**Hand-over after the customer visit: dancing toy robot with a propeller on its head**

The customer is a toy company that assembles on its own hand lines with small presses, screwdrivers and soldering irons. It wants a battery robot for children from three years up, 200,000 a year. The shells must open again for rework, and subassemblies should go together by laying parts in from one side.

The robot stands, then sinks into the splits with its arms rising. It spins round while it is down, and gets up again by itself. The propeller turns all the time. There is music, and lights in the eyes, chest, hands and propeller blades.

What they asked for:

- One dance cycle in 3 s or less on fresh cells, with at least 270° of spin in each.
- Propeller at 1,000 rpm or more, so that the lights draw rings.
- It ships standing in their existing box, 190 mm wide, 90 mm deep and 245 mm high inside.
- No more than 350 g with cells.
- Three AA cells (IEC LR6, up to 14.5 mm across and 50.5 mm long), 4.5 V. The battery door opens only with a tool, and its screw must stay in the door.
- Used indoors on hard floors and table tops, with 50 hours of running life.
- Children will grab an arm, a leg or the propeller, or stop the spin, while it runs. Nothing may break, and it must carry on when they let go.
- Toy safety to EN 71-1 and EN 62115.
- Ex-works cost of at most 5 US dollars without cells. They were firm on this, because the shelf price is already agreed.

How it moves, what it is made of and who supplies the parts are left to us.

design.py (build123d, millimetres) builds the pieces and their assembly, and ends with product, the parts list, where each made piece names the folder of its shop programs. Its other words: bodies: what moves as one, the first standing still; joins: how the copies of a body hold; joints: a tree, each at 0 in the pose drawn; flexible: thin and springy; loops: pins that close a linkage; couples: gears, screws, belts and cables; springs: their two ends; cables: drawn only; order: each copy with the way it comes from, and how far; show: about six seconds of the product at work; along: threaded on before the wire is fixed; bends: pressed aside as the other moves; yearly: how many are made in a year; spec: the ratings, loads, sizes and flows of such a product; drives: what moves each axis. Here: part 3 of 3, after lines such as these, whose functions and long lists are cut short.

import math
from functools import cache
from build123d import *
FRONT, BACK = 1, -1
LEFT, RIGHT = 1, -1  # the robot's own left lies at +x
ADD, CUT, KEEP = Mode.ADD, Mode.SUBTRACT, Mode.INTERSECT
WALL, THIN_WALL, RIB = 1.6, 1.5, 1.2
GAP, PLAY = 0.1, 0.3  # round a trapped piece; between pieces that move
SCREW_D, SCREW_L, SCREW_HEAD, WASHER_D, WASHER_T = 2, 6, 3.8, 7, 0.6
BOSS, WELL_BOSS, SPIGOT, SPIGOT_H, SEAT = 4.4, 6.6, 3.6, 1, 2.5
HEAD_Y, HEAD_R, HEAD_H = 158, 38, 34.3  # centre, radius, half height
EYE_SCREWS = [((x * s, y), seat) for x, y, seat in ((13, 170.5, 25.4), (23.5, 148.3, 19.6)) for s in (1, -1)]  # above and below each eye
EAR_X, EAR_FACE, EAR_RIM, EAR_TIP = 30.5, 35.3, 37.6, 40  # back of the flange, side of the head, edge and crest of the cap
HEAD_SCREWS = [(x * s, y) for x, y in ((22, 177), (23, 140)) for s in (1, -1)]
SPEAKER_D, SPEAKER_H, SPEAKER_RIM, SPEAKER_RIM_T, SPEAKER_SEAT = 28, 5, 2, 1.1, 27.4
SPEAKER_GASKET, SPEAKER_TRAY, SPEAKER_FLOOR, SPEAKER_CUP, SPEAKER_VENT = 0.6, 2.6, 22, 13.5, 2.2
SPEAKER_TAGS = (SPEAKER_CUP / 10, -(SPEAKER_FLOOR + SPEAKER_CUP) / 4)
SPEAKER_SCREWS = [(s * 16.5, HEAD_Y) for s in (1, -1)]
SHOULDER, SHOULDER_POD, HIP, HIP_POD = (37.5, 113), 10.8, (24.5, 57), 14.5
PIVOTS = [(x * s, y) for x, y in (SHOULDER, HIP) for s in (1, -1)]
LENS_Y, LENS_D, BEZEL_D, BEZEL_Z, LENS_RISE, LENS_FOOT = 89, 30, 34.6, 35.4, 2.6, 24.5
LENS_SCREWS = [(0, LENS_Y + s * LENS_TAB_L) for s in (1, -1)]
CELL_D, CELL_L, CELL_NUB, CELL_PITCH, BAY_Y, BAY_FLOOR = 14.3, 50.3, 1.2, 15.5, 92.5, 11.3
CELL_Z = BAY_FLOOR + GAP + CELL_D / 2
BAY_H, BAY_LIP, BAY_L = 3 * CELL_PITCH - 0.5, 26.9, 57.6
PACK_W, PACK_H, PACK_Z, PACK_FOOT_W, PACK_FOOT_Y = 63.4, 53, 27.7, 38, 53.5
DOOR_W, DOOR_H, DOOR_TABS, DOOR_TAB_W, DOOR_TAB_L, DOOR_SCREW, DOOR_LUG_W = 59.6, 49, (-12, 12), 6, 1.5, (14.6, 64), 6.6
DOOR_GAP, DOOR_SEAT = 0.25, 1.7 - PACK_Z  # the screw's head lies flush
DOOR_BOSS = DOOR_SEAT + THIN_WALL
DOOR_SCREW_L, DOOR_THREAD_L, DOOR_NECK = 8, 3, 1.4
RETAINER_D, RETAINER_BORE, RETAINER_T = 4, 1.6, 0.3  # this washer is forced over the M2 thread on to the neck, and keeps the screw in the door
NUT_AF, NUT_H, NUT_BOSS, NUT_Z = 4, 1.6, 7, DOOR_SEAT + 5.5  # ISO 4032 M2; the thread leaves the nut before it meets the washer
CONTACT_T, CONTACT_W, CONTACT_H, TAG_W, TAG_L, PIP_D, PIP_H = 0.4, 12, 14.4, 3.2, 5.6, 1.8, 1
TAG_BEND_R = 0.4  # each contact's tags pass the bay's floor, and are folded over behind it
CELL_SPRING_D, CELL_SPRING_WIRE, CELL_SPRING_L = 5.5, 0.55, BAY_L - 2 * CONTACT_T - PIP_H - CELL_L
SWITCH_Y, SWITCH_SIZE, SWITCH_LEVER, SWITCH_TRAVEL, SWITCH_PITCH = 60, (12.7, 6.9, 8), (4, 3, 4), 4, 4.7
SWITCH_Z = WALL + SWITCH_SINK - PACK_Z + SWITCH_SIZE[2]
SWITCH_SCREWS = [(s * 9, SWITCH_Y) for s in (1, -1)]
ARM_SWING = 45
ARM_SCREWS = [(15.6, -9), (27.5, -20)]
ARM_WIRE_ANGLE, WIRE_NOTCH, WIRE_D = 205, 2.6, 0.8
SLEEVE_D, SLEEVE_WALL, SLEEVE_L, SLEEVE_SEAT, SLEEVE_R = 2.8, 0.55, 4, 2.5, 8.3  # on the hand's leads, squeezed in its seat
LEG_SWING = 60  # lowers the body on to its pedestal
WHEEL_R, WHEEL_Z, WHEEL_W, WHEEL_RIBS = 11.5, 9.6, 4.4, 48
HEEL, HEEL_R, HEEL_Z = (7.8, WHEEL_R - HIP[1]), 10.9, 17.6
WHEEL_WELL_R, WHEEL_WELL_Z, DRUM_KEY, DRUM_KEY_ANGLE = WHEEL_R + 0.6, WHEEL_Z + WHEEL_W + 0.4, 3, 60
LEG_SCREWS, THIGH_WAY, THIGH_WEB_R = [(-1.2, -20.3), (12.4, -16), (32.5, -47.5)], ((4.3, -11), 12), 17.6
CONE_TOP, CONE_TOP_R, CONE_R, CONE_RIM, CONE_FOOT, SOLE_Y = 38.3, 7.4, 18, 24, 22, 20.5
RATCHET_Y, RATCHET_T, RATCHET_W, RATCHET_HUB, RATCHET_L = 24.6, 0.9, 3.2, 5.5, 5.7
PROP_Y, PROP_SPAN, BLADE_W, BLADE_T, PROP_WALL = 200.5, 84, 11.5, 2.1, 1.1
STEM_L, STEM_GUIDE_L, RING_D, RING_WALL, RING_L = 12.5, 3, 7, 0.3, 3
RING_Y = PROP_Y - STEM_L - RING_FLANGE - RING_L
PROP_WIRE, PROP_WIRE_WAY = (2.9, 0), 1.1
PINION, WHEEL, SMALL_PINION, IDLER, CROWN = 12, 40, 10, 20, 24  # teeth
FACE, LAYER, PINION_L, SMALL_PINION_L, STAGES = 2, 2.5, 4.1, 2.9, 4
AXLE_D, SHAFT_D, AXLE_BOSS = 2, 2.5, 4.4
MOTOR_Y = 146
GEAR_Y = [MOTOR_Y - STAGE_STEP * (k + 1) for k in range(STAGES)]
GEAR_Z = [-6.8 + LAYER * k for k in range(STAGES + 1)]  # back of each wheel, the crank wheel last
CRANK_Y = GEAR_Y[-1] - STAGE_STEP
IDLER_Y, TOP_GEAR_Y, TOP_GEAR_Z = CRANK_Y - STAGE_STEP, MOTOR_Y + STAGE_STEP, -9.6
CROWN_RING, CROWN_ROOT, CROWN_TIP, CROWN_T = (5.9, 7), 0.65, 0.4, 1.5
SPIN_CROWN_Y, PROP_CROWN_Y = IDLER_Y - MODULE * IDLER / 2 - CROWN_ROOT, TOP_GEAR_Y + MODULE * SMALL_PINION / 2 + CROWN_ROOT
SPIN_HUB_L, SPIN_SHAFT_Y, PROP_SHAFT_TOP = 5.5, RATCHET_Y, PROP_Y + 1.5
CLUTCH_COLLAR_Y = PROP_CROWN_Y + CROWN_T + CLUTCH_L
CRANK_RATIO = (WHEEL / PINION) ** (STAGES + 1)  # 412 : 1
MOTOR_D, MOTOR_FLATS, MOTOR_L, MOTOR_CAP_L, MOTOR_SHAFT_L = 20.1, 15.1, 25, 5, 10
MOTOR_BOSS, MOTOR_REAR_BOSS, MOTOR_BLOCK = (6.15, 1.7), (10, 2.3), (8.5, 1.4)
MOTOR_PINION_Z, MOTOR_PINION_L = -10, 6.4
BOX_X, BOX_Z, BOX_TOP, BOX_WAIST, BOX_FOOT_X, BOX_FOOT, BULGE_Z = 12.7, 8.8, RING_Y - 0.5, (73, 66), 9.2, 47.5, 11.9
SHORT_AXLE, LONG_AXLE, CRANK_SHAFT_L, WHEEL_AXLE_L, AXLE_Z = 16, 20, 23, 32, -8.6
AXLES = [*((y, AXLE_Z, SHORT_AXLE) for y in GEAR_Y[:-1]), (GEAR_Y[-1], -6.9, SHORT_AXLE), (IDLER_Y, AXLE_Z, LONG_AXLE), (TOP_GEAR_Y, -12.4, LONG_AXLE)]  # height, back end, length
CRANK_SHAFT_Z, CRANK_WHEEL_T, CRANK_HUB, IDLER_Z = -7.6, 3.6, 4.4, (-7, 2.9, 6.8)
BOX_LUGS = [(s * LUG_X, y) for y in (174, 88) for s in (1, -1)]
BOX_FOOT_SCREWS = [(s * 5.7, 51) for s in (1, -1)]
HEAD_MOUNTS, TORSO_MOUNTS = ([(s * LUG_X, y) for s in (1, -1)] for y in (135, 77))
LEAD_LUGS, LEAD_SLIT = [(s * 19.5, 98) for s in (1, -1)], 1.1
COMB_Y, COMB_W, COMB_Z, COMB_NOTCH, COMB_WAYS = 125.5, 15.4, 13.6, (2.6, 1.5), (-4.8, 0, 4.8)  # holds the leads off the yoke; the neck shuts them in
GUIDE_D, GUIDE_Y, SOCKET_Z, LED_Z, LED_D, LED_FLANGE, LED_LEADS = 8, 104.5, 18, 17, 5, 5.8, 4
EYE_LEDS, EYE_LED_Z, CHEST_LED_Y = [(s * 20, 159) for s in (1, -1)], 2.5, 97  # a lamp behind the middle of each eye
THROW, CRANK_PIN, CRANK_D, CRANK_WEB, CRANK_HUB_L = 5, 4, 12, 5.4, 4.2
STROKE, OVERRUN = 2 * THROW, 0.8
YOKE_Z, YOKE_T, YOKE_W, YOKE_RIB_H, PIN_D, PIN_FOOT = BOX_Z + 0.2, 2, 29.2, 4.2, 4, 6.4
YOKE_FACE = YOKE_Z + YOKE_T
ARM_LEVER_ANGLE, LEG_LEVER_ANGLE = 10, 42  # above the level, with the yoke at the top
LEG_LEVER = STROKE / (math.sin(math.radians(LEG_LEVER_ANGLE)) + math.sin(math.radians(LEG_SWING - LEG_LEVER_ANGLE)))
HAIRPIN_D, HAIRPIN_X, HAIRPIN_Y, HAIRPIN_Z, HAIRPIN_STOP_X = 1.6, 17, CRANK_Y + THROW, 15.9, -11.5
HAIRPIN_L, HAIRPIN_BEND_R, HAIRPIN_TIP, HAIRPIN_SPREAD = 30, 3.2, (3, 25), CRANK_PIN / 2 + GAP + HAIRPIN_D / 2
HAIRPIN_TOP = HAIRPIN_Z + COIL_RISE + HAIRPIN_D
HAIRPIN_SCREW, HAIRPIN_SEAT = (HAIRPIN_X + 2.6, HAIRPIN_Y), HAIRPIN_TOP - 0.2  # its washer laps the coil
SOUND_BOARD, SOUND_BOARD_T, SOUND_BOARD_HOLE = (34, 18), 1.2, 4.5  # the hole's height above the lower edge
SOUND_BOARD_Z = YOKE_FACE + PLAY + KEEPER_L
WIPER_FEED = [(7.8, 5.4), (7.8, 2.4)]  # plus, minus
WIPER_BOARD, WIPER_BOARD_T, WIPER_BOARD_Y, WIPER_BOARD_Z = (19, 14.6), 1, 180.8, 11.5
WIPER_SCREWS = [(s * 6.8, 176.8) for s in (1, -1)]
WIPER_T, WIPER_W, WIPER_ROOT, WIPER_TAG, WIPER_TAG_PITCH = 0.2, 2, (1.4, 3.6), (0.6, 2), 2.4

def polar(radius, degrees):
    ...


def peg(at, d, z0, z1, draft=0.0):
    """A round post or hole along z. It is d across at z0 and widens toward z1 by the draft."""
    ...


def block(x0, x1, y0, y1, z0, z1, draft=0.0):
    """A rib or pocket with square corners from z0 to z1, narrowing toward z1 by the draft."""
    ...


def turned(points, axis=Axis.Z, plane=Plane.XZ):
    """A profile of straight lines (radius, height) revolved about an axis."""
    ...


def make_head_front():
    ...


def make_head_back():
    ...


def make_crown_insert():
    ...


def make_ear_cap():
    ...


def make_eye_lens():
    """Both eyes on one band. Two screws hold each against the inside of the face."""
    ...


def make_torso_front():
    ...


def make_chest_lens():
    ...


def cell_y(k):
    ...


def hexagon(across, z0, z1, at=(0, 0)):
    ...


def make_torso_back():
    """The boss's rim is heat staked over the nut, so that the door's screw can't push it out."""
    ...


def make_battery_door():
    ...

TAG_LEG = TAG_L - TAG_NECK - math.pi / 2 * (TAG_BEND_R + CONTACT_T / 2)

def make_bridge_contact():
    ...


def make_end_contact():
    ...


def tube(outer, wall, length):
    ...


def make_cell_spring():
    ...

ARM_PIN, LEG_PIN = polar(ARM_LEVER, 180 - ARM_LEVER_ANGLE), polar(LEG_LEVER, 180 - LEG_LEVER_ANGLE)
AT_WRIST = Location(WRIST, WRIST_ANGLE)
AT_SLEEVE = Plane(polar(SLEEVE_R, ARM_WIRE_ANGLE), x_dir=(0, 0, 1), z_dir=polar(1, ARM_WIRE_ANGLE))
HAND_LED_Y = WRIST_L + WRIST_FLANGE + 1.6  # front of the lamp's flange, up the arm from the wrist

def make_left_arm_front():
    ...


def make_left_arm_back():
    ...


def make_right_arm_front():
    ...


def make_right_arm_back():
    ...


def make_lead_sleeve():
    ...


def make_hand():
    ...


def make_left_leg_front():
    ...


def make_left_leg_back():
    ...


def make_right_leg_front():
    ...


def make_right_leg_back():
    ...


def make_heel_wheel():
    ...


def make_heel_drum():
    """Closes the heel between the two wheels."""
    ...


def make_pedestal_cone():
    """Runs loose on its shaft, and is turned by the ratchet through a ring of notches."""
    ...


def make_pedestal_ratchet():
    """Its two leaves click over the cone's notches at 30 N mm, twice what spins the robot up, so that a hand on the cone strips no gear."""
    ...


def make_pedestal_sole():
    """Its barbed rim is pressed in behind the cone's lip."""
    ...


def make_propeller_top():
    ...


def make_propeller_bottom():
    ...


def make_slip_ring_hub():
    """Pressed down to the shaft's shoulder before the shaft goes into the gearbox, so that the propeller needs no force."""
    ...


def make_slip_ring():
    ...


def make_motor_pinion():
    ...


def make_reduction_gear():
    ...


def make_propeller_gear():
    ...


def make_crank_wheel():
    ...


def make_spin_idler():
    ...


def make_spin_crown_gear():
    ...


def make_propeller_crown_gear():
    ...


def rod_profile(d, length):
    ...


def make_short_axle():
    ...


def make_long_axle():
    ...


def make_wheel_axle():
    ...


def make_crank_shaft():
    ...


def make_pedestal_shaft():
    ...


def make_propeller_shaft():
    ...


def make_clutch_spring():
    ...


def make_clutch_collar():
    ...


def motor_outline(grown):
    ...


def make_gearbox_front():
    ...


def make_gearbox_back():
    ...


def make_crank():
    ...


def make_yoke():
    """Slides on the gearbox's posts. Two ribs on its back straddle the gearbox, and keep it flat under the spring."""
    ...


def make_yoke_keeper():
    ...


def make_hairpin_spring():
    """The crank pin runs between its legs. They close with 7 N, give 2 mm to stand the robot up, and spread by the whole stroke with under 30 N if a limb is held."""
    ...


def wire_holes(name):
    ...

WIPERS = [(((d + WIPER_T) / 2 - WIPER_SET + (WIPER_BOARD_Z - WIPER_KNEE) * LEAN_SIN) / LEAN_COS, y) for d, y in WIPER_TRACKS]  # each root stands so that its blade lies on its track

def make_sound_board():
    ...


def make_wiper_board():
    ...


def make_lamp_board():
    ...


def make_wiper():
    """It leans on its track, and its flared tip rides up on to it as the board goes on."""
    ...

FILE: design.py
# ---------------------------------------------------------------- bought parts


def make_motor():
    with BuildPart() as motor:
        extrude(motor_outline(0), MOTOR_L - MOTOR_CAP_L)
        fillet(motor.edges().group_by(Axis.Z)[0], 0.6)
        add(peg((0, 0), MOTOR_BOSS[0], 0, -MOTOR_BOSS[1]))
        Hole(AXLE_D / 2 + 0.02)
    return motor.part


def make_motor_end_cap():
    low = -MOTOR_FLATS / 2
    with BuildPart() as cap:
        extrude(motor_outline(0), MOTOR_CAP_L)
        add(peg((0, 0), MOTOR_REAR_BOSS[0], MOTOR_CAP_L, MOTOR_CAP_L + MOTOR_REAR_BOSS[1]))
        add(block(-MOTOR_BLOCK[0] / 2, MOTOR_BLOCK[0] / 2, low - MOTOR_BLOCK[1], low, 0, MOTOR_CAP_L))  # carries the two terminals
        Hole(AXLE_D / 2 + 0.02)
    return cap.part


def make_motor_shaft():
    return turned(rod_profile(AXLE_D, MOTOR_SHAFT_L + MOTOR_L + 3))


def make_speaker_basket():
    mouth, floor, rim = SPEAKER_D / 2 - SPEAKER_RIM - 0.8, SPEAKER_FLOOR / 2, -SPEAKER_GASKET
    with BuildPart() as basket:
        add(turned([(0, -SPEAKER_TRAY), (floor, -SPEAKER_TRAY), (mouth, rim), (SPEAKER_D / 2, rim), (SPEAKER_D / 2, rim - 0.5), (mouth + 0.5, rim - 0.5),
                    (floor + 0.4, -SPEAKER_TRAY - 0.5), (0, -SPEAKER_TRAY - 0.5)]))
        with PolarLocations(-SPEAKER_TAGS[1], 6):
            Hole(SPEAKER_VENT / 2)
        add(peg((0, 0), SPEAKER_CUP, -SPEAKER_H, -SPEAKER_TRAY))
        fillet(basket.edges().group_by(Axis.Z)[0], 0.5)
    return basket.part


def make_speaker_cone():
    edge, dome, roll, low = SPEAKER_D / 2 - SPEAKER_RIM, SPEAKER_CUP * 0.36, 0.07 * SPEAKER_D, 0.6 - SPEAKER_TRAY
    with BuildPart() as cone:
        with BuildSketch(Plane.XZ):
            with BuildLine():
                for up in (0, 0.25):
                    rim = up - SPEAKER_GASKET
                    Line((edge - 0.02, rim), (edge - 0.8, rim))
                    ThreePointArc((edge - 0.8, rim), (edge - 0.8 - roll / 2, rim + 0.1 * roll), (edge - 0.8 - roll, rim))
                    Line((edge - 0.8 - roll, rim), (dome, low + up))
                    ThreePointArc((dome, low + up), (dome / 2, low + up + 0.19 * dome), (0, low + up + 0.25 * dome))
                Line((edge - 0.02, -SPEAKER_GASKET), (edge - 0.02, 0.25 - SPEAKER_GASKET))
                Line((0, low + 0.25 * dome), (0, low + 0.25 * dome + 0.25))
            make_face()
        revolve(axis=Axis.Z)
    return cone.part


def make_speaker_gasket():
    with BuildPart() as gasket:
        add(peg((0, 0), SPEAKER_D, 0, -SPEAKER_GASKET))
        Hole(SPEAKER_D / 2 - SPEAKER_RIM)
    return gasket.part


def make_speaker_terminals():
    (x, y), wide, back = SPEAKER_TAGS, (SPEAKER_FLOOR - SPEAKER_CUP) / 2 - 0.6, -SPEAKER_TRAY - 0.5
    with BuildPart() as terminals:
        add(block(-1.9 * x, 1.9 * x, y - wide / 2, y + wide / 2, back, back - 0.6))
        add([peg((s * x, y), 1.6 * x, back - 0.6, back - 0.8) for s in (1, -1)])  # solder
    return terminals.part


def make_switch():
    length, width, height = SWITCH_SIZE
    with BuildPart() as body:
        add(block(0.2 - length / 2, length / 2 - 0.2, 0.2 - width / 2, width / 2 - 0.2, 0, height))
        add(block(-length / 2, length / 2, -width / 2, width / 2, 0.8, height))
        with Locations((0, 0, height)):
            Box(SWITCH_LEVER[0] + SWITCH_TRAVEL + 0.2, SWITCH_LEVER[1] + 0.2, 2, mode=CUT)
        with Locations((0, 0, -1.2)), GridLocations(SWITCH_PITCH, 0, 3, 1):
            Box(1.2, 0.4, 4)
    return body.part


def make_switch_lever():
    (length, width, out), middle = SWITCH_LEVER, -SWITCH_TRAVEL / 2
    with BuildPart() as lever:
        add(block(middle - length / 2, middle + length / 2, -width / 2, width / 2, SWITCH_SIZE[2] - 0.95, SWITCH_SIZE[2] + out))
    return lever.part


def make_cell():
    r, end = CELL_D / 2, CELL_L - CELL_NUB
    return turned([(0, 0), (r - 0.4, 0), (r, 0.5), (r, end - 0.5), (r - 0.4, end), (2.55, end), (2.55, CELL_L), (0, CELL_L)])


def led(d, height):
    with BuildPart() as lamp:
        add([peg((0, 0), d + 0.8, 0, 1), peg((0, 0), d, 1, height - d / 2), block(-1.5, 1.5, -0.25, 0.25, 0, -LED_LEADS)])
        with Locations((0, 0, height - d / 2)):
            Sphere(d / 2, arc_size1=0, align=None)
    return lamp.part


def make_body_lamp():
    return led(LED_D, 8.6)


def make_hand_lamp():
    return led(3, 5.2)


TAPPING_SHANK = [(0.2, -SCREW_L), (SCREW_D / 2, 1.6 - SCREW_L), (SCREW_D / 2, 0)]


def pan_head_screw(shank, washer=False):
    head, foot = SCREW_HEAD / 2, WASHER_T if washer else 0
    brim = [(WASHER_D / 2, 0), (WASHER_D / 2, foot), (head, foot)] if washer else [(head, 0)]
    with BuildPart() as screw:
        add(turned([(0, shank[0][1]), *shank, *brim, (head, foot + 0.9), (1.3, foot + 1.66), (0, foot + 1.66)]))
        with Locations((0, 0, foot + 1.66)):  # cross recess
            Box(2, 0.5, 2, mode=CUT)
            Box(0.5, 2, 2, mode=CUT)
    return screw.part


def make_screw():
    return pan_head_screw(TAPPING_SHANK)


def make_washer_head_screw():
    return pan_head_screw(TAPPING_SHANK, washer=True)


def make_door_screw():
    r, neck, tip, end = SCREW_D / 2, DOOR_NECK / 2, -DOOR_SCREW_L, DOOR_THREAD_L - DOOR_SCREW_L
    return pan_head_screw([(r - 0.25, tip), (r, tip + 0.25), (r, end), (neck, end), (neck, 0)])


def make_screw_retainer():
    return tube(RETAINER_D, (RETAINER_D - RETAINER_BORE) / 2, RETAINER_T)


def make_door_nut():
    with BuildPart() as nut:
        add(hexagon(NUT_AF, 0, NUT_H))
        Hole(SCREW_D / 2)
    return nut.part


# ---------------------------------------------------------------- the robot, standing on its wheels

STANDING = Location((0, 0, 0), (90, 0, 0))
FLIP, TO_LEFT, TO_BACK = (180, 0, 0), (0, 90, 0), (0, 180, 0)


def place(x=0.0, y=0.0, z=0.0, turn=(0, 0, 0)):
    """Where a piece goes that is drawn with y up and z to the front."""
    return STANDING * Location((x, y, z), turn)


def spot(x, y, z):
    return [round(x, 3), round(-z, 3), round(y, 3)]


def on_limb(pivot, at, side):
    return side * (pivot[0] + at[0]), pivot[1] + at[1]


def on_arm(side, at):
    return place(side * SHOULDER[0], SHOULDER[1], 0, (0, 90 - 90 * side, 0)) * at


def at_contact(side, y):
    """A contact plate against the end of the bay on that side."""
    return STANDING * Location(Plane((side * BAY_L / 2, y, -BAY_FLOOR), x_dir=(0, side, 0), z_dir=(-side, 0, 0)))


CELL_SPRING_SIDES = (LEFT, RIGHT, LEFT)
SCREWS = {
    "gearbox": [place(*at, SEAT) for at in BOX_LUGS + BOX_FOOT_SCREWS],
    "wiper board": [place(*at, WIPER_BOARD_Z + WIPER_BOARD_T) for at in WIPER_SCREWS],
    "mounts": [place(*at) for at in HEAD_MOUNTS + TORSO_MOUNTS],
    "sound board": [place(0, GUIDE_Y, SOUND_BOARD_Z + SOUND_BOARD_T)],
    "left arm": [place(*on_limb(SHOULDER, at, LEFT), -SEAT, FLIP) for at in ARM_SCREWS],
    "right arm": [place(*on_limb(SHOULDER, at, RIGHT), -SEAT, FLIP) for at in ARM_SCREWS],
    "left leg": [place(*on_limb(HIP, at, LEFT), -SEAT, FLIP) for at in LEG_SCREWS],
    "right leg": [place(*on_limb(HIP, at, RIGHT), -SEAT, FLIP) for at in LEG_SCREWS],
    "eyes": [place(*at, seat - THIN_WALL, FLIP) for at, seat in EYE_SCREWS],
    "chest": [place(*at, LENS_FOOT - THIN_WALL, FLIP) for at in LENS_SCREWS],
    "head": [place(*at, -SEAT, FLIP) for at in HEAD_SCREWS],
    "torso": [place(*at, -SEAT, FLIP) for at in PIVOTS],
}

if __name__ == "__main__":
    ear, hand, wheel, drum, gear, wiper = make_ear_cap(), make_hand(), make_heel_wheel(), make_heel_drum(), make_reduction_gear(), make_wiper()
    short_axle, long_axle, wheel_axle, screw, washer_screw = make_short_axle(), make_long_axle(), make_wheel_axle(), make_screw(), make_washer_head_screw()
    cell, cell_spring, bridge, end, body_lamp, hand_lamp = make_cell(), make_cell_spring(), make_bridge_contact(), make_end_contact(), make_body_lamp(), make_hand_lamp()
    sleeve = make_lead_sleeve()
    assembly = Compound(children=[
        place() * make_torso_back(),  # Torso back-1
        place() * make_torso_front(),  # Torso front-1
        place(0, LENS_Y) * make_chest_lens(),  # Chest lens-1
        place() * make_battery_door(),  # Battery door-1
        place(*DOOR_SCREW, DOOR_SEAT, FLIP) * make_door_screw(),  # Door screw-1
        place(*DOOR_SCREW, DOOR_BOSS + GAP) * make_screw_retainer(),  # Screw retainer-1
        place(*DOOR_SCREW, NUT_Z) * make_door_nut(),  # Door nut-1
        place() * make_head_back(),  # Head back-1
        place() * make_head_front(),  # Head front-1
        place() * make_crown_insert(),  # Crown insert-1
        place() * make_eye_lens(),  # Eye lens-1
        *[place(s * EAR_X, HEAD_Y, 0, (0, 90 * s, 0)) * ear for s in (LEFT, RIGHT)],  # Ear cap
        place(*PIVOTS[0]) * make_left_arm_front(),  # Left arm front-1
        place(*PIVOTS[0]) * make_left_arm_back(),  # Left arm back-1
        place(*PIVOTS[1]) * make_right_arm_front(),  # Right arm front-1
        place(*PIVOTS[1]) * make_right_arm_back(),  # Right arm back-1
        *[on_arm(s, AT_WRIST) * hand for s in (LEFT, RIGHT)],  # Hand
        *[on_arm(s, AT_WRIST) * Location((0, HAND_LED_Y + 1, 0), (90, 0, 0)) * hand_lamp for s in (LEFT, RIGHT)],  # Hand lamp
        *[on_arm(s, Location(AT_SLEEVE)) * sleeve for s in (LEFT, RIGHT)],  # Lead sleeve
        *[place(*at, (SEAT - SLEEVE_L) / 2) * sleeve for at in LEAD_LUGS],  # Lead sleeve
        place(*PIVOTS[2]) * make_left_leg_front(),  # Left leg front-1
        place(*PIVOTS[2]) * make_left_leg_back(),  # Left leg back-1
        place(*PIVOTS[3]) * make_right_leg_front(),  # Right leg front-1
        place(*PIVOTS[3]) * make_right_leg_back(),  # Right leg back-1
        *[place(*on_limb(HIP, HEEL, s), -WHEEL_AXLE_L / 2) * wheel_axle for s in (LEFT, RIGHT)],  # Wheel axle
        *[place(*on_limb(HIP, HEEL, s), f * WHEEL_Z, (90 - 90 * f, 0, 0)) * wheel for s in (LEFT, RIGHT) for f in (FRONT, BACK)],  # Heel wheel
        *[place(*on_limb(HIP, HEEL, s), 0, (0, 0, 90 - s * (90 - DRUM_KEY_ANGLE))) * drum for s in (LEFT, RIGHT)],  # Heel drum
        place() * make_gearbox_front(),  # Gearbox front-1
        place() * make_gearbox_back(),  # Gearbox back-1
        place(0, MOTOR_Y) * make_motor(),  # Motor-1
        place(0, MOTOR_Y, MOTOR_L - MOTOR_CAP_L) * make_motor_end_cap(),  # Motor end cap-1
        place(0, MOTOR_Y, -MOTOR_SHAFT_L) * make_motor_shaft(),  # Motor shaft-1
        place(0, MOTOR_Y, MOTOR_PINION_Z) * make_motor_pinion(),  # Motor pinion-1
        *[place(0, y, z) * gear for y, z in zip(GEAR_Y, GEAR_Z)],  # Reduction gear
        *[place(0, y, z) * short_axle for y, z, length in AXLES if length == SHORT_AXLE],  # Short axle
        *[place(0, y, z) * long_axle for y, z, length in AXLES if length == LONG_AXLE],  # Long axle
        place(0, CRANK_Y, CRANK_SHAFT_Z) * make_crank_shaft(),  # Crank shaft-1
        place(0, CRANK_Y, GEAR_Z[-1]) * make_crank_wheel(),  # Crank wheel-1
        place(0, CRANK_Y, YOKE_FACE + PLAY) * make_crank(),  # Crank-1
        place() * make_yoke(),  # Yoke-1
        place(0, GUIDE_Y, YOKE_FACE + PLAY) * make_yoke_keeper(),  # Yoke keeper-1

        place(HAIRPIN_X, HAIRPIN_Y, HAIRPIN_Z + HAIRPIN_D / 2) * make_hairpin_spring(),  # Hairpin spring-1
        place(0, IDLER_Y) * make_spin_idler(),  # Spin idler-1
        Location((0, 0, SPIN_CROWN_Y)) * make_spin_crown_gear(),  # Spin crown gear-1
        Location((0, 0, SPIN_SHAFT_Y)) * make_pedestal_shaft(),  # Pedestal shaft-1
        Location((0, 0, RATCHET_Y)) * make_pedestal_ratchet(),  # Pedestal ratchet-1
        Location((0, 0, CONE_FOOT)) * make_pedestal_cone(),  # Pedestal cone-1
        Location((0, 0, SOLE_Y)) * make_pedestal_sole(),  # Pedestal sole-1
        place(0, TOP_GEAR_Y, TOP_GEAR_Z) * make_propeller_gear(),  # Propeller gear-1
        Location((0, 0, PROP_CROWN_Y), FLIP) * make_propeller_crown_gear(),  # Propeller crown gear-1
        Location((0, 0, PROP_CROWN_Y)) * make_propeller_shaft(),  # Propeller shaft-1
        Location((0, 0, PROP_CROWN_Y + CROWN_T)) * make_clutch_spring(),  # Clutch spring-1
        Location((0, 0, CLUTCH_COLLAR_Y)) * make_clutch_collar(),  # Clutch collar-1
        Location((0, 0, RING_Y)) * make_slip_ring_hub(),  # Slip ring hub-1
        Location((0, 0, RING_Y)) * make_slip_ring(),  # Slip ring-1
        Location((0, 0, PROP_Y)) * make_propeller_bottom(),  # Propeller bottom-1
        Location((0, 0, PROP_Y + PROP_WALL - BLADE_T)) * make_lamp_board(),  # Lamp board-1
        Location((0, 0, PROP_Y)) * make_propeller_top(),  # Propeller top-1
        place(0, WIPER_BOARD_Y, WIPER_BOARD_Z) * make_wiper_board(),  # Wiper board-1
        *[place(x + WIPER_T / 2, y, WIPER_BOARD_Z, TO_LEFT) * Rot(X=180) * wiper for x, y in WIPERS],  # Wiper
        place(0, GUIDE_Y, SOUND_BOARD_Z) * make_sound_board(),  # Sound board-1
        *[place(*at, z) * body_lamp for at, z in (((0, CHEST_LED_Y), LED_Z), *((at, EYE_LED_Z) for at in EYE_LEDS))],  # Body lamp
        place(0, HEAD_Y, -SPEAKER_SEAT, TO_BACK) * make_speaker_basket(),  # Speaker basket-1
        place(0, HEAD_Y, -SPEAKER_SEAT, TO_BACK) * make_speaker_cone(),  # Speaker cone-1
        place(0, HEAD_Y, -SPEAKER_SEAT, TO_BACK) * make_speaker_gasket(),  # Speaker gasket-1
        place(0, HEAD_Y, -SPEAKER_SEAT, TO_BACK) * make_speaker_terminals(),  # Speaker terminals-1
        place(0, SWITCH_Y, SWITCH_Z, TO_BACK) * make_switch(),  # Switch-1
        place(0, SWITCH_Y, SWITCH_Z, TO_BACK) * make_switch_lever(),  # Switch lever-1
        *[at_contact(s, (cell_y(k) + cell_y(k + 1)) / 2) * bridge for s, k in ((RIGHT, 0), (LEFT, 1))],  # Bridge contact
        *[at_contact(s, cell_y(k)) * end for s, k in ((LEFT, 0), (RIGHT, 2))],  # End contact
        *[place(s * (BAY_L / 2 - CONTACT_T), cell_y(k), -CELL_Z, (0, -90 * s, 0)) * cell_spring for k, s in enumerate(CELL_SPRING_SIDES)],  # Cell spring
        *[place(s * (BAY_L / 2 - CONTACT_T - CELL_SPRING_L), cell_y(k), -CELL_Z, (0, -90 * s, 0)) * cell for k, s in enumerate(CELL_SPRING_SIDES)],  # Cell
        *[at * screw for spots in SCREWS.values() for at in spots],  # Screw
        *[place(*at, SPEAKER_RIM_T - SPEAKER_SEAT) * washer_screw for at in SPEAKER_SCREWS],  # Washer head screw
        *[place(*at, SWITCH_Z) * washer_screw for at in SWITCH_SCREWS],  # Washer head screw
        place(*HAIRPIN_SCREW, HAIRPIN_SEAT) * washer_screw,  # Washer head screw-5
    ])


# ---------------------------------------------------------------- product

FORE, AFT, UP, DOWN = [0, -1, 0], [0, 1, 0], [0, 0, 1], [0, 0, -1]
WHITE, BLACK, BLUE, NATURAL = "white plastic", "black plastic", "#1c48cc translucent plastic", "#f1efe6 plastic"
MOTOR_NAME = "small brushed DC motor 130, 4.5 V, 13000 rpm, 0.35 A"
MOTOR_RPM, MOTOR_TORQUE, MOTOR_STALL, EFFICIENCY = 10300, 0.0009, 0.0043, 0.5  # under its rated load; N m; of the five stages
CRANK_TORQUE, CRANK_STALL = (torque * CRANK_RATIO * EFFICIENCY for torque in (MOTOR_TORQUE, MOTOR_STALL))
SWITCH_NAME, SPEAKER_NAME = "slide switch SPDT, 12.7 x 6.9, 4 mm travel, lever 4", "small loudspeaker 28 x 5, 32 ohm, 0.25 W"


def made(material, finish, *names, **more):
    return {name: {"folder": name.lower().replace(" ", "_"), "material": material, "finish": finish, **more} for name in names}


def screws(group):
    names = [key for key, spots in SCREWS.items() for _ in spots]
    return [f"Screw-{k + 1}" for k, key in enumerate(names) if key == group]


def put(names, way=None, travel=30):
    return {"put": [names] if isinstance(names, str) else names, **({"from": way, "travel": travel} if way else {})}


def copies(steps):
    return [name for step in steps for name in (copies(step["steps"]) if "group" in step else step["put"]) if not name.startswith("@")]


def hinge(name, at, axis, on="torso", **more):
    return {"name": name, "type": "hinge", "on": on, "moves": name, "at": spot(*at), "axis": axis, **more}


def mesh(follows, drive, ratio, *between):
    return {"follows": follows, "drive": drive, "ratio": ratio, "between": list(between)}


def headings(points):
    legs = [(Vector(*b[:3]) - Vector(*a[:3])).normalized() for a, b in zip(points, points[1:])]
    return [(before + after).normalized() for before, after in zip(legs[:1] + legs, legs + legs[-1:])]


def wire(colour, *points):
    """A lead through points (x, y, z), on the torso unless a body is named after them."""
    through = [[point[3] if len(point) > 3 else "torso", spot(*point[:3]), spot(*way)] for point, way in zip(points, headings(points))]
    return {"d": WIRE_D, "finish": f"{colour} plastic", "through": through}


def at_pad(name, pole, out=0.0):
    """Where a lead leaves its hole in the front of the sound board: pole 0 is plus, 1 is minus."""
    x, y = wire_holes(name)[pole]
    return x, GUIDE_Y + y, SOUND_BOARD_Z + SOUND_BOARD_T + out


def pair(name, colours, way, across, ends):
    """Two leads side by side, from the sound board along one way to their two ends. At the start, minus lies across from plus."""
    apart = [Vector(across)]
    for heading in headings(way):
        apart.append((apart[-1] - heading * apart[-1].dot(heading)).normalized() * WIRE_D / 2)
    return [wire(colours[pole], at_pad(name, pole), at_pad(name, pole, 1), *[(*(Vector(*p[:3]) + gap * (2 * pole - 1)), *p[3:]) for p, gap in zip(way, apart[1:])], *ends[pole]) for pole in (0, 1)]


def through_neck(x):
    """Over the sound board's top edge, and through the comb."""
    return [(x, 118.3, 16.9), (x, 120, 14.3), (x, 122.6, 13), (x, COMB_Y, 12.6), (x, 128, 12.7)]


def to_eye(side, s, start):
    """Beside the comb and round the gearbox's flank, in a loose bow to the legs behind the lamp's socket."""
    x, y = EYE_LEDS[0]
    way = [*start, (9, 120.2, 12.1), (9.2, 123, 11.5), (9.3, COMB_Y, 11.2), (9.8, 130, 11.2), (14, 136, 11.5), (18, 144, 9), (x - 1, 149, 2), (x - 0.5, 152.5, -3.5)]
    ends = [[(s * x + leg * 0.9, y - 2.5, -4), (s * x + leg * 1.1, y, EYE_LED_Z - LED_LEADS)] for leg in (s, -s)]
    return pair(f"{side} eye", ("blue", "white"), [(s * x, y, z) for x, y, z in way], (-s * 0.45, 0, 0), ends)


def to_hand(side, s):
    """From the board through a sleeve on the gearbox, in a long loop that hangs in the flank to the sleeve in the shoulder, and down the arm."""
    inside = [*[polar(SLEEVE_R + along, ARM_WIRE_ANGLE) for along in (SLEEVE_L + 0.8, SLEEVE_L, 0.8, 0)], polar(6.2, 220), polar(5.7, 252), polar(5.6, 305), polar(7.6, 342), (11, -4.6),
              (11.2, -9), (12.2, -12.8), (17.1, -16.1), (22.6, -21.9), (25.4, -24.4)]
    x, y = LEAD_LUGS[0]
    loop = [(16.5, 105.5, 18.2), (19, 102, 18), (x, y + 0.5, 14), *[(x, y, z) for z in (8.5, SEAT + 1, -1, -1.8)], (20.5, 98.5, -5.5), (24, 99, -7.5), (31.5, 95.5, -6),
            (33, 87, -4), (27.5, 81, -2), (22.5, 76.5, -2.5), (16.5, 77, 5), (23.5, 93, 6), (22, 100, 6), (21.5, 104.5, 1.5)]
    way = [*[(s * x, y, z) for x, y, z in loop], *[(*on_limb(SHOULDER, at, s), 0, f"{side} arm") for at in inside]]
    legs = [(AT_WRIST * Pos(x, HAND_LED_Y + 1 + LED_LEADS)).position for x in (-1.1, 1.1)]
    return pair(f"{side} hand", ("red", "white"), way, (0, 0, 1), [[(*on_limb(SHOULDER, (at.X, at.Y), s), 0, f"{side} arm")] for at in legs])


SIDES = (("left", "Left", LEFT, 1), ("right", "Right", RIGHT, 2))
GEARS = [f"gear {k + 1}" for k in range(STAGES)]
TAG_X, SWITCH_PIN_Z, LAMP_LEG_Z = BAY_L / 2 - CONTACT_T, SWITCH_Z + 3.2, LED_Z - LED_LEADS + 1
TAG_TIP, TAG_Z = TAG_X - TAG_BEND_R - TAG_LEG + 1, THIN_WALL + CONTACT_T - BAY_FLOOR  # where a lead is soldered on to a folded tag
MOTOR_TAG = (MOTOR_Y - MOTOR_FLATS / 2 - MOTOR_BLOCK[1], MOTOR_L - MOTOR_CAP_L / 2)
SPEAKER_TAG = (HEAD_Y + SPEAKER_TAGS[1], SPEAKER_TRAY + 1.3 - SPEAKER_SEAT)
CABLES = [
    wire("red", (-TAG_TIP, cell_y(2), TAG_Z), (-23.5, 75, -7.8), (-19, 70.5, -7.8), (-13.5, 65.5, -9.2), (-6, 62.6, -10.4), (-1, 60.6, -11.4), (0, SWITCH_Y, SWITCH_PIN_Z)),
    wire("red", (SWITCH_PITCH, SWITCH_Y, SWITCH_PIN_Z), (6, 60.8, -11.4), (11, 63.8, -9.8), (16, 67.5, -8), (19, 73, -8.4), (19, 83, -8.6), (17.5, 90.5, -8), (17.6, 92.6, -3.5),
         (18.6, 93.4, 2), (20, 94.4, 7), (21.6, 95.8, 13), (20, 97.4, 19.5), (13.5, 99.8, 19.6), at_pad("supply", 0, 2), at_pad("supply", 0)),
    wire("black", (TAG_TIP, cell_y(0), TAG_Z), (20, 106, -8.5), (15.5, 100, -7.5), (15.5, 94.5, -4.5), (17, 94, 1), (19, 95, 7), (20.4, 95, 13.6), (20, 96.2, 20.4), (12, 98.6, 20.4),
         at_pad("supply", 1, 2), at_pad("supply", 1)),
    *pair("motor", ("red", "black"), [*through_neck(COMB_WAYS[0]), (-3.8, 131, 14.2), (-1.5, 133.4, 18.5)], (0.5, 0, 0),
          [[(s * 2.2, 134.9, 21.2), (s * 2.6, *MOTOR_TAG)] for s in (-1, 1)]),
    *pair("speaker", ("green", "green"), [(1.8, 117, 17.2), *through_neck(COMB_WAYS[1])[1:], (3.5, 132, 11.8), (10.4, 135.3, 11), (15.7, 142.6, 5.6), (16.5, 146, -4), (14.5, 146, -15),
                                          (7, 147, -19.4)], (0.45, 0, 0),
          [[(s * SPEAKER_TAGS[0] + 1, SPEAKER_TAG[0] - 0.4, -21), (s * SPEAKER_TAGS[0], *SPEAKER_TAG)] for s in (-1, 1)]),
    *to_eye("left", LEFT, [(14, 116.8, 17.4), (12, 119.2, 15.2)]),
    *to_eye("right", RIGHT, [(10.6, 118.2, 16.6), (9.9, 119.3, 14.6)]),
    *pair("chest", ("yellow", "white"), [(-8.5, 102.5, 19.5), (-6.5, 103.5, 21), (-2.5, 104, 20), (-0.3, 102.5, 17.3), (0, 100.3, 16)], (-0.45, 0, 0),
          [[(s * 0.6, CHEST_LED_Y + 1.8, 15.2), (s * 0.9, CHEST_LED_Y + 0.65, LAMP_LEG_Z)] for s in (-1, 1)]),
    *pair("propeller", ("red", "yellow"), [(8.4, 117.4, 17.2), (5.8, 118.8, 15.4), (5, 120.4, 13.9), *through_neck(COMB_WAYS[2])[2:], (7, 131.5, 14), (13.4, 138, 15), (14.6, 150, 15), (14, 170, 15), (12.6, 178, 15.2)],
          (-0.45, 0, 0), [[(x + 1.4, WIPER_BOARD_Y + y - 1.8, 15), (x, WIPER_BOARD_Y + y, WIPER_BOARD_Z + WIPER_BOARD_T)] for x, y in WIPER_FEED]),
    *[lead for side, _, s, _ in SIDES for lead in to_hand(side, s)],
    wire("red", *[(x, y, 0, "propeller") for x, y in ((RING_D / 2 - RING_WALL, RING_Y + 0.5), (2.5, RING_Y + 2.4), (2, RING_Y + 4), (1.6, RING_Y + 6), (1.55, PROP_Y - 7),
                                                      (1.7, PROP_Y - 3.8), (PROP_WIRE[0], PROP_Y + PROP_WALL - BLADE_T))]),
]

# The dance, seen from the torso: the legs roll apart until the idling pedestal lands, at 47 degrees of the hips. With its feet up the robot
# then spins 310 degrees on the pedestal, and the legs roll together and stand it up again, 20 mm higher
LANDING = math.degrees(math.atan2(-HEEL[1], HEEL[0]) - math.asin((-HEEL[1] - SOLE_Y) / math.hypot(*HEEL)))  # of the hips
LANDING_CRANK = math.degrees(math.acos(1 - (polar(LEG_LEVER, LEG_LEVER_ANGLE)[1] - polar(LEG_LEVER, LEG_LEVER_ANGLE - LANDING)[1]) / THROW))
LANDING_ROLL = LANDING + math.degrees((polar(HEEL[0], LANDING)[0] - polar(HEEL[1], LANDING)[1] - HEEL[0]) / WHEEL_R)
CRANK_SPEED = 6 * MOTOR_RPM / CRANK_RATIO


def dance(bar):
    """One turn of the crank."""
    phases = ((0, LANDING_CRANK, LANDING_ROLL), (LANDING_CRANK, 360 - LANDING_CRANK, LANDING_ROLL), (360 - LANDING_CRANK, 360, 0))
    return [{"move": {"crank": round(360 * bar + end, 1), **{f"{side} wheels": round(-s * roll, 1) for side, _, s, _ in SIDES}},
             "seconds": round((end - start) / CRANK_SPEED, 2), "steady": True} for start, end, roll in phases]


BODIES = {
    "pedestal": ["Pedestal cone-1", "Pedestal sole-1"],
    "pedestal shaft": ["Pedestal shaft-1", "Spin crown gear-1", "Pedestal ratchet-1"],
    "motor": ["Motor shaft-1", "Motor pinion-1"],
    **{name: [f"Reduction gear-{k + 1}"] for k, name in enumerate(GEARS)},
    "crank": ["Crank shaft-1", "Crank wheel-1", "Crank-1"],
    "yoke": ["Yoke-1", "Hairpin spring-1", "Washer head screw-5"],
    "idler": ["Spin idler-1"],
    "top gear": ["Propeller gear-1"],
    "clutch": ["Propeller crown gear-1"],
    "propeller": ["Propeller shaft-1", "Clutch spring-1", "Clutch collar-1", "Slip ring hub-1", "Slip ring-1", "Propeller bottom-1", "Lamp board-1", "Propeller top-1"],
    **{f"{side} arm": [f"{name} arm back-1", f"{name} arm front-1", f"Hand-{k}", f"Hand lamp-{k}", f"Lead sleeve-{k}", *screws(f"{side} arm")] for side, name, _, k in SIDES},
    **{f"{side} leg": [f"{name} leg back-1", f"{name} leg front-1", f"Heel drum-{k}", *screws(f"{side} leg")] for side, name, _, k in SIDES},
    **{f"{side} wheels": [f"Wheel axle-{k}", f"Heel wheel-{2 * k - 1}", f"Heel wheel-{2 * k}"] for side, _, _, k in SIDES},
    "switch": ["Switch lever-1"],
}

ORDER = [
    {"group": "motor", "steps": [put(["Motor-1", "Motor end cap-1", "Motor shaft-1"]), put("Motor pinion-1", AFT, 10)]},
    {"group": "slip ring", "steps": [put("Slip ring hub-1"), put("Slip ring-1", DOWN, 8)]},
    {"group": "crank shaft", "steps": [put("Crank shaft-1"), put("Crank wheel-1", FORE, 20)]},
    # Both upright shafts get all their pressed pieces on the bench, with an anvil under the other end
    {"group": "pedestal", "steps": [put("Spin crown gear-1"), *[put(f"Pedestal {part}-1", DOWN, 18) for part in ("shaft", "cone", "ratchet", "sole")]]},
    {"group": "propeller shaft", "steps": [put("Propeller shaft-1"), put("Propeller crown gear-1", UP, 45), put("Clutch spring-1", UP, 45), put("Clutch collar-1", UP, 40),
                                           put("@slip ring", UP, 25)]},
    {"group": "wipers", "steps": [put("Wiper board-1"), put(["Wiper-1", "Wiper-2"], AFT, 6)]},
    {"group": "gearbox", "steps": [
        put("Gearbox front-1"), put("@motor", AFT, 40), put([*[f"Short axle-{k + 1}" for k in range(STAGES)], "Long axle-1", "Long axle-2"], AFT),
        put("@crank shaft", AFT), put("@pedestal", AFT), put("@propeller shaft", AFT), put("Spin idler-1", AFT),
        *[put(f"Reduction gear-{k}", AFT) for k in range(STAGES, 0, -1)], put("Propeller gear-1", AFT),
        put("Gearbox back-1", AFT), put(screws("gearbox"), FORE), put(["Body lamp-2", "Body lamp-3"], FORE, 15)]},
    *[{"group": f"{side} arm", "steps": [put(f"{name} arm back-1"), put([f"Hand-{k}", f"Hand lamp-{k}", f"Lead sleeve-{k}"], FORE, 15), put(f"{name} arm front-1", FORE, 15),
                                         put(screws(f"{side} arm"), AFT)]}
      for side, name, _, k in SIDES],
    *[{"group": f"{side} wheels", "steps": [put(f"Heel wheel-{2 * k}"), put(f"Wheel axle-{k}", FORE, 12), put(f"Heel drum-{k}", FORE),
                                            put(f"Heel wheel-{2 * k - 1}", FORE, 12)]} for side, _, _, k in SIDES],
    *[{"group": f"{side} leg", "steps": [put(f"{name} leg back-1"), put(f"@{side} wheels", FORE), put(f"{name} leg front-1", FORE),
                                         put(screws(f"{side} leg"), AFT)]} for side, name, _, _ in SIDES],
    *[{"group": f"contact {k + 1}", "steps": [put(plate), put(f"Cell spring-{k + 1}", [-s, 0, 0], 8)]}
      for k, (plate, s) in enumerate(zip(("End contact-1", "Bridge contact-1", "Bridge contact-2"), CELL_SPRING_SIDES))],
    {"group": "head back", "steps": [put("Head back-1"), put([f"Speaker {part}-1" for part in ("basket", "cone", "gasket", "terminals")], FORE, 35),
                                     put(["Washer head screw-1", "Washer head screw-2"], FORE, 40)]},
    {"group": "face", "steps": [put("Head front-1"), put("Eye lens-1", AFT, 45), put(screws("eyes"), AFT, 45)]},
    {"group": "chest", "steps": [put("Torso front-1"), put("Chest lens-1", AFT, 45), put(screws("chest"), AFT, 40)]},
    put("Torso back-1"), *[put(f"@contact {k + 1}", AFT) for k in range(3)], put("End contact-2", AFT),
    put("Door nut-1", FORE), put(["Switch-1", "Switch lever-1"], FORE, 40), put(["Washer head screw-3", "Washer head screw-4"], FORE),
    put("@head back", FORE, 50), put("@gearbox", FORE, 50), put(screws("mounts"), FORE, 40),
    *[put(f"@{side} {limb}", FORE, 40) for limb in ("arm", "leg") for side, _, _, _ in SIDES],
    put(["Lead sleeve-3", "Lead sleeve-4"], FORE, 15), put("Yoke-1", FORE), put("Yoke keeper-1", FORE), put("Sound board-1", FORE), put(screws("sound board"), FORE),
    put("Body lamp-1", FORE, 15), put("Crank-1", FORE), put("Hairpin spring-1", FORE), put("Washer head screw-5", FORE),
    put("@wipers", FORE, 40), put(screws("wiper board"), FORE, 35), put(["Ear cap-1", "Ear cap-2"], FORE, 40),
    {**put("Crown insert-1"), "path": [[0, -2.5, 0], [0, 0, 30]]}, put("Propeller bottom-1", UP, 30),
    put("Lamp board-1", UP, 10), put("Propeller top-1", UP, 10),
    put("@face", FORE, 45), put("@chest", FORE, 45), put(screws("head") + screws("torso"), AFT, 45),
    put(["Cell-1", "Cell-2", "Cell-3"], AFT), put("Screw retainer-1", AFT, 10),
    {**put("Battery door-1"), "turn": {"at": spot(0, BAY_Y + DOOR_H / 2, -PACK_Z), "axis": [1, 0, 0], "angle": 25},
     "path": [[0, 1.3, -2.7], [0, 20, 0]]}, put("Door screw-1", AFT, 15),
]

product = {
    "name": "Dancing toy robot with head propeller",
    "yearly": 200000,
    "pieces": {
        **made("ABS", WHITE, "Torso back", set=True),
        **made("ABS", WHITE, "Torso front", "Battery door", "Head back", "Head front", "Left arm front", "Left arm back", "Right arm front", "Right arm back",
               "Left leg front", "Left leg back", "Right leg front", "Right leg back", "Heel drum", "Pedestal cone"),
        **made("ABS", BLACK, "Crown insert", "Ear cap", "Heel wheel", "Gearbox front", "Gearbox back", "Yoke", "Slip ring hub"),
        **made("PC", BLUE, "Chest lens", "Eye lens", "Hand"),
        **made("ABS", BLUE, "Propeller top", "Propeller bottom"),  # the clear grade, MABS
        **made("acetal (POM)", NATURAL, "Motor pinion", "Reduction gear", "Crank wheel", "Crank", "Yoke keeper", "Spin idler", "Spin crown gear", "Propeller gear",
               "Propeller crown gear", "Clutch collar"),
        **made("acetal (POM)", NATURAL, "Pedestal ratchet", flexible=True),
        **made("TPE", "black rubber", "Pedestal sole"),
        **made("cold-heading steel C10C", "nickel", "Short axle", "Long axle", "Wheel axle", "Crank shaft", "Pedestal shaft", "Propeller shaft"),
        **made("spring steel", "steel", "Hairpin spring", "Clutch spring"),
        **made("stainless steel 304", "nickel", "Cell spring"),
        **made("steel DC01", "nickel", "Bridge contact", "End contact", set=True),
        **made("phosphor bronze", "bronze", "Wiper", flexible=True),
        **made("brass C260", "brass", "Slip ring"),
        **made("FR4", "green", "Sound board", "Lamp board"),
        **made("FR4", "#8a5a2b plastic", "Wiper board"),
        "Motor": {"bought": MOTOR_NAME, "material": "steel", "finish": "zinc steel", "grams": 14.5},
        "Motor end cap": {"bought": MOTOR_NAME, "material": "PA6", "finish": "#19b43a plastic", "grams": 1.6},
        "Motor shaft": {"bought": MOTOR_NAME, "material": "steel", "finish": "steel", "grams": 0.9},
        "Speaker basket": {"bought": SPEAKER_NAME, "material": "zinc steel", "finish": "zinc steel", "grams": 5.2},
        "Speaker cone": {"bought": SPEAKER_NAME, "material": "paper or polyester film", "finish": "black", "grams": 0.16, "flexible": True},
        "Speaker gasket": {"bought": SPEAKER_NAME, "material": "grey board", "finish": "grey", "grams": 0.08},
        "Speaker terminals": {"bought": SPEAKER_NAME, "material": "epoxy board with solder pads", "finish": "green", "grams": 0.03},
        "Switch": {"bought": SWITCH_NAME, "material": "zinc steel", "finish": "zinc steel", "grams": 1.54},
        "Switch lever": {"bought": SWITCH_NAME, "material": "pom", "finish": "#d0201c plastic", "grams": 0.3},
        "Body lamp": {"bought": "LED 5", "finish": "clear"},
        "Hand lamp": {"bought": "LED 3", "finish": "clear"},
        "Lead sleeve": {"bought": "silicone sleeve 2.8 x 1.7, cut to 4", "material": "silicone", "finish": "black rubber", "grams": 0.02},
        "Cell": {"bought": "CELL AA", "grams": 23},
        "Screw": {"bought": "TAPPING 2x6"},
        "Washer head screw": {"bought": "washer-head tapping screw 2 x 6, cross recess", "material": "steel", "finish": "zinc steel", "grams": 0.35,
                              "threads": [{"male": True, "d": SCREW_D, "pitch": -0.9, "from": [0, 0, 0], "to": [0, 0, -SCREW_L]}]},
        "Door screw": {"bought": "captive pan-head screw M2 x 8, thread 3 long, neck 1.4, cross recess", "material": "steel", "finish": "zinc steel", "grams": 0.25,
                       "threads": [{"male": True, "d": SCREW_D, "pitch": 0.4, "from": [0, 0, DOOR_THREAD_L - DOOR_SCREW_L], "to": [0, 0, -DOOR_SCREW_L]}]},
        "Screw retainer": {"bought": "nylon retaining washer for M2, 4 x 1.6 x 0.3", "material": "PA6", "finish": NATURAL, "grams": 0.004, "flexible": True},
        "Door nut": {"bought": "ISO4032 M2"},
    },
    "bodies": {"torso": [copy for copy in copies(ORDER) if not any(copy in body for body in BODIES.values())], **BODIES},
    "joins": [
        *[[a, b, "press"] for a, b in (
            ("Motor pinion-1", "Motor shaft-1"), ("Crank wheel-1", "Crank shaft-1"), ("Crank-1", "Crank shaft-1"), ("Spin crown gear-1", "Pedestal shaft-1"),
            ("Pedestal ratchet-1", "Pedestal shaft-1"), ("Pedestal sole-1", "Pedestal cone-1"), ("Clutch collar-1", "Propeller shaft-1"),
            ("Slip ring hub-1", "Propeller shaft-1"), ("Door nut-1", "Torso back-1"), ("Lead sleeve-3", "Gearbox front-1"), ("Lead sleeve-4", "Gearbox front-1"))],
        *[[f"Lead sleeve-{k}", f"{name} arm back-1", "clamp"] for _, name, _, k in SIDES],
        *[[f"Heel wheel-{k + 1}", f"Wheel axle-{k // 2 + 1}", "press"] for k in range(4)],
        *[[a, b, "solder"] for a, b in (
            ("Wiper-1", "Wiper board-1"), ("Wiper-2", "Wiper board-1"), ("Lamp board-1", "Propeller shaft-1"))],
        *[[a, b, "weld"] for a, b in (("Cell spring-1", "End contact-1"), ("Cell spring-2", "Bridge contact-1"), ("Cell spring-3", "Bridge contact-2"))],
        *[[f"{kind} contact-{k}", "Torso back-1", "stake"] for kind in ("Bridge", "End") for k in (1, 2)],  # by their folded tags
        ["Torso back-1", "Door nut-1", "stake"],
        ["Battery door-1", "Torso back-1", "snap"],
        *[[a, b, "glue"] for a, b in (("Propeller top-1", "Propeller bottom-1"), ("Propeller bottom-1", "Slip ring hub-1"), ("Slip ring-1", "Slip ring hub-1"))],
        *[[f"Body lamp-{k}", "Gearbox front-1", "glue"] for k in (1, 2, 3)],
    ],
    "joints": [
        hinge("spin", (0, BOX_FOOT, 0), UP, moves="pedestal shaft"),
        hinge("ratchet", (0, RATCHET_Y, 0), UP, "pedestal shaft", moves="pedestal", holds_by=["Pedestal ratchet-1", "Pedestal cone-1"]),  # clicks over if the cone is held
        hinge("crank", (0, CRANK_Y, 0), FORE),
        *[hinge(name, (0, y, 0), FORE) for name, y in (*zip(GEARS, GEAR_Y), ("motor", MOTOR_Y), ("idler", IDLER_Y), ("top gear", TOP_GEAR_Y))],
        hinge("propeller", (0, PROP_CROWN_Y, 0), UP, moves="clutch"),
        hinge("clutch", (0, PROP_CROWN_Y, 0), UP, "clutch", moves="propeller", holds_by=["Propeller shaft-1", "Propeller crown gear-1"]),  # slips if the blades are held
        {"name": "yoke", "type": "slide", "on": "torso", "moves": "yoke", "at": spot(0, GUIDE_Y, YOKE_Z), "axis": DOWN, "range": [0, STROKE]},
        *[hinge(f"{side} arm", (*on_limb(SHOULDER, (0, 0), s), 0), [0, -s, 0], range=[0, ARM_SWING]) for side, _, s, _ in SIDES],
        *[hinge(f"{side} leg", (*on_limb(HIP, (0, 0), s), 0), [0, -s, 0], range=[0, LEG_SWING]) for side, _, s, _ in SIDES],
        *[hinge(f"{side} wheels", (*on_limb(HIP, HEEL, s), 0), FORE, f"{side} leg") for side, _, s, _ in SIDES],
        {"name": "switch", "type": "slide", "on": "torso", "moves": "switch", "at": spot(0, SWITCH_Y, -PACK_Z), "axis": [-1, 0, 0], "range": [0, SWITCH_TRAVEL]},  # on at 0
    ],
    "loops": [
        # The crank's slot is the gap between the hairpin's legs, which give under load
        {"between": ["yoke", "crank"], "type": "slot", "at": spot(0, HAIRPIN_Y, HAIRPIN_Z + HAIRPIN_D / 2), "axis": FORE, "along": [1, 0, 0]},
        *[{"between": ["yoke", f"{side} {limb}"], "type": "slot", "at": spot(*on_limb(pivot, pin, s), YOKE_Z + YOKE_T / 2), "axis": FORE, "along": [1, 0, 0]}
          for side, _, s, _ in SIDES for limb, pivot, pin in (("arm", SHOULDER, ARM_PIN), ("leg", HIP, LEG_PIN))],
    ],
    "couples": [
        mesh(GEARS[-1], "crank", -WHEEL / PINION, f"Reduction gear-{STAGES}", "Crank wheel-1"),
        *[mesh(GEARS[k - 1], GEARS[k], -WHEEL / PINION, f"Reduction gear-{k}", f"Reduction gear-{k + 1}") for k in range(STAGES - 1, 0, -1)],
        mesh("motor", GEARS[0], -WHEEL / PINION, "Motor pinion-1", "Reduction gear-1"),
        mesh("top gear", "motor", -PINION / WHEEL, "Propeller gear-1", "Motor pinion-1"),
        mesh("propeller", "top gear", SMALL_PINION / CROWN, "Propeller crown gear-1", "Propeller gear-1"),
        mesh("idler", "crank", -WHEEL / PINION, "Spin idler-1", "Crank wheel-1"),
        mesh("spin", "idler", -IDLER / CROWN, "Spin crown gear-1", "Spin idler-1"),
    ],
    # Standing up asks 0.09 N m of the crank. Held limbs ask 0.15 through the hairpin spring and a held cone 0.085 through the ratchet:
    # 0.24 together, or 40 MPa in the last pinion's teeth, where acetal yields at 65.
    "drives": [{"joint": "crank", "by": ["Motor-1", "Motor shaft-1"], "rated": round(CRANK_TORQUE, 2), "peak": round(CRANK_STALL, 2), "speed": round(CRANK_SPEED)}],
    "springs": [{"copy": "Clutch spring-1", "from": ["clutch", spot(0, PROP_CROWN_Y + CROWN_T, 0)], "to": ["propeller", spot(0, CLUTCH_COLLAR_Y, 0)]},
                {"copy": "Hairpin spring-1", "from": ["yoke", spot(HAIRPIN_STOP_X, HAIRPIN_Y + HAIRPIN_SPREAD, HAIRPIN_Z + HAIRPIN_D / 2)],
                 "to": ["yoke", spot(HAIRPIN_STOP_X, HAIRPIN_Y - HAIRPIN_SPREAD, HAIRPIN_TOP - HAIRPIN_D / 2)]},
                *[{"copy": f"Cell spring-{k + 1}", "from": ["torso", spot(s * TAG_X, cell_y(k), -CELL_Z)], "to": ["torso", spot(s * (TAG_X - CELL_SPRING_L), cell_y(k), -CELL_Z)]}
                  for k, s in enumerate(CELL_SPRING_SIDES)]],
    "bends": [["Wiper-1", "Slip ring-1"], ["Wiper-2", "Propeller shaft-1"], ["Pedestal ratchet-1", "Pedestal cone-1"]],
    # One rail of 4.5 V from three AA cells in series: 0.5 A running, 1.7 A as the motor starts. The slide switch (3 A), the only stop, breaks the plus lead.
    # On the sound board, behind the reverse guard Q3 (4 A) and the resettable fuse F1 (holds 0.6 A, trips by 1.2 A, so also on a locked motor), the melody chip U1 works the motor
    # by the MOSFET Q1 (5.7 A; 0.1 W at 1.7 A; D1 and C3 lie across the motor), the speaker by Q2, and the lamps of both eyes, chest and hands from its own pins.
    # The propeller's lamps take the rail by two wipers: plus on the slip ring, minus on the shaft.
    # Each load has its own pair of 28 AWG leads from the sound board's front, soldered at both ends. There are no sensors, brakes or encoders.
    "cables": CABLES,
    "order": ORDER,
    "show": [{"light": True, "seconds": 0.3}, *dance(0), *dance(1)],
    "spec": {"grams": 317, "size": [168, 76, 215], "volts": 4.5,  # 247 g and three alkaline cells
             "work": [{"drive": "crank", "by": "motor", "out": "left leg", "travel": LEG_SWING, "newtons": 60,
                       "rated": round(1000 * CRANK_TORQUE)}]},  # each leg lifts half the toy
}
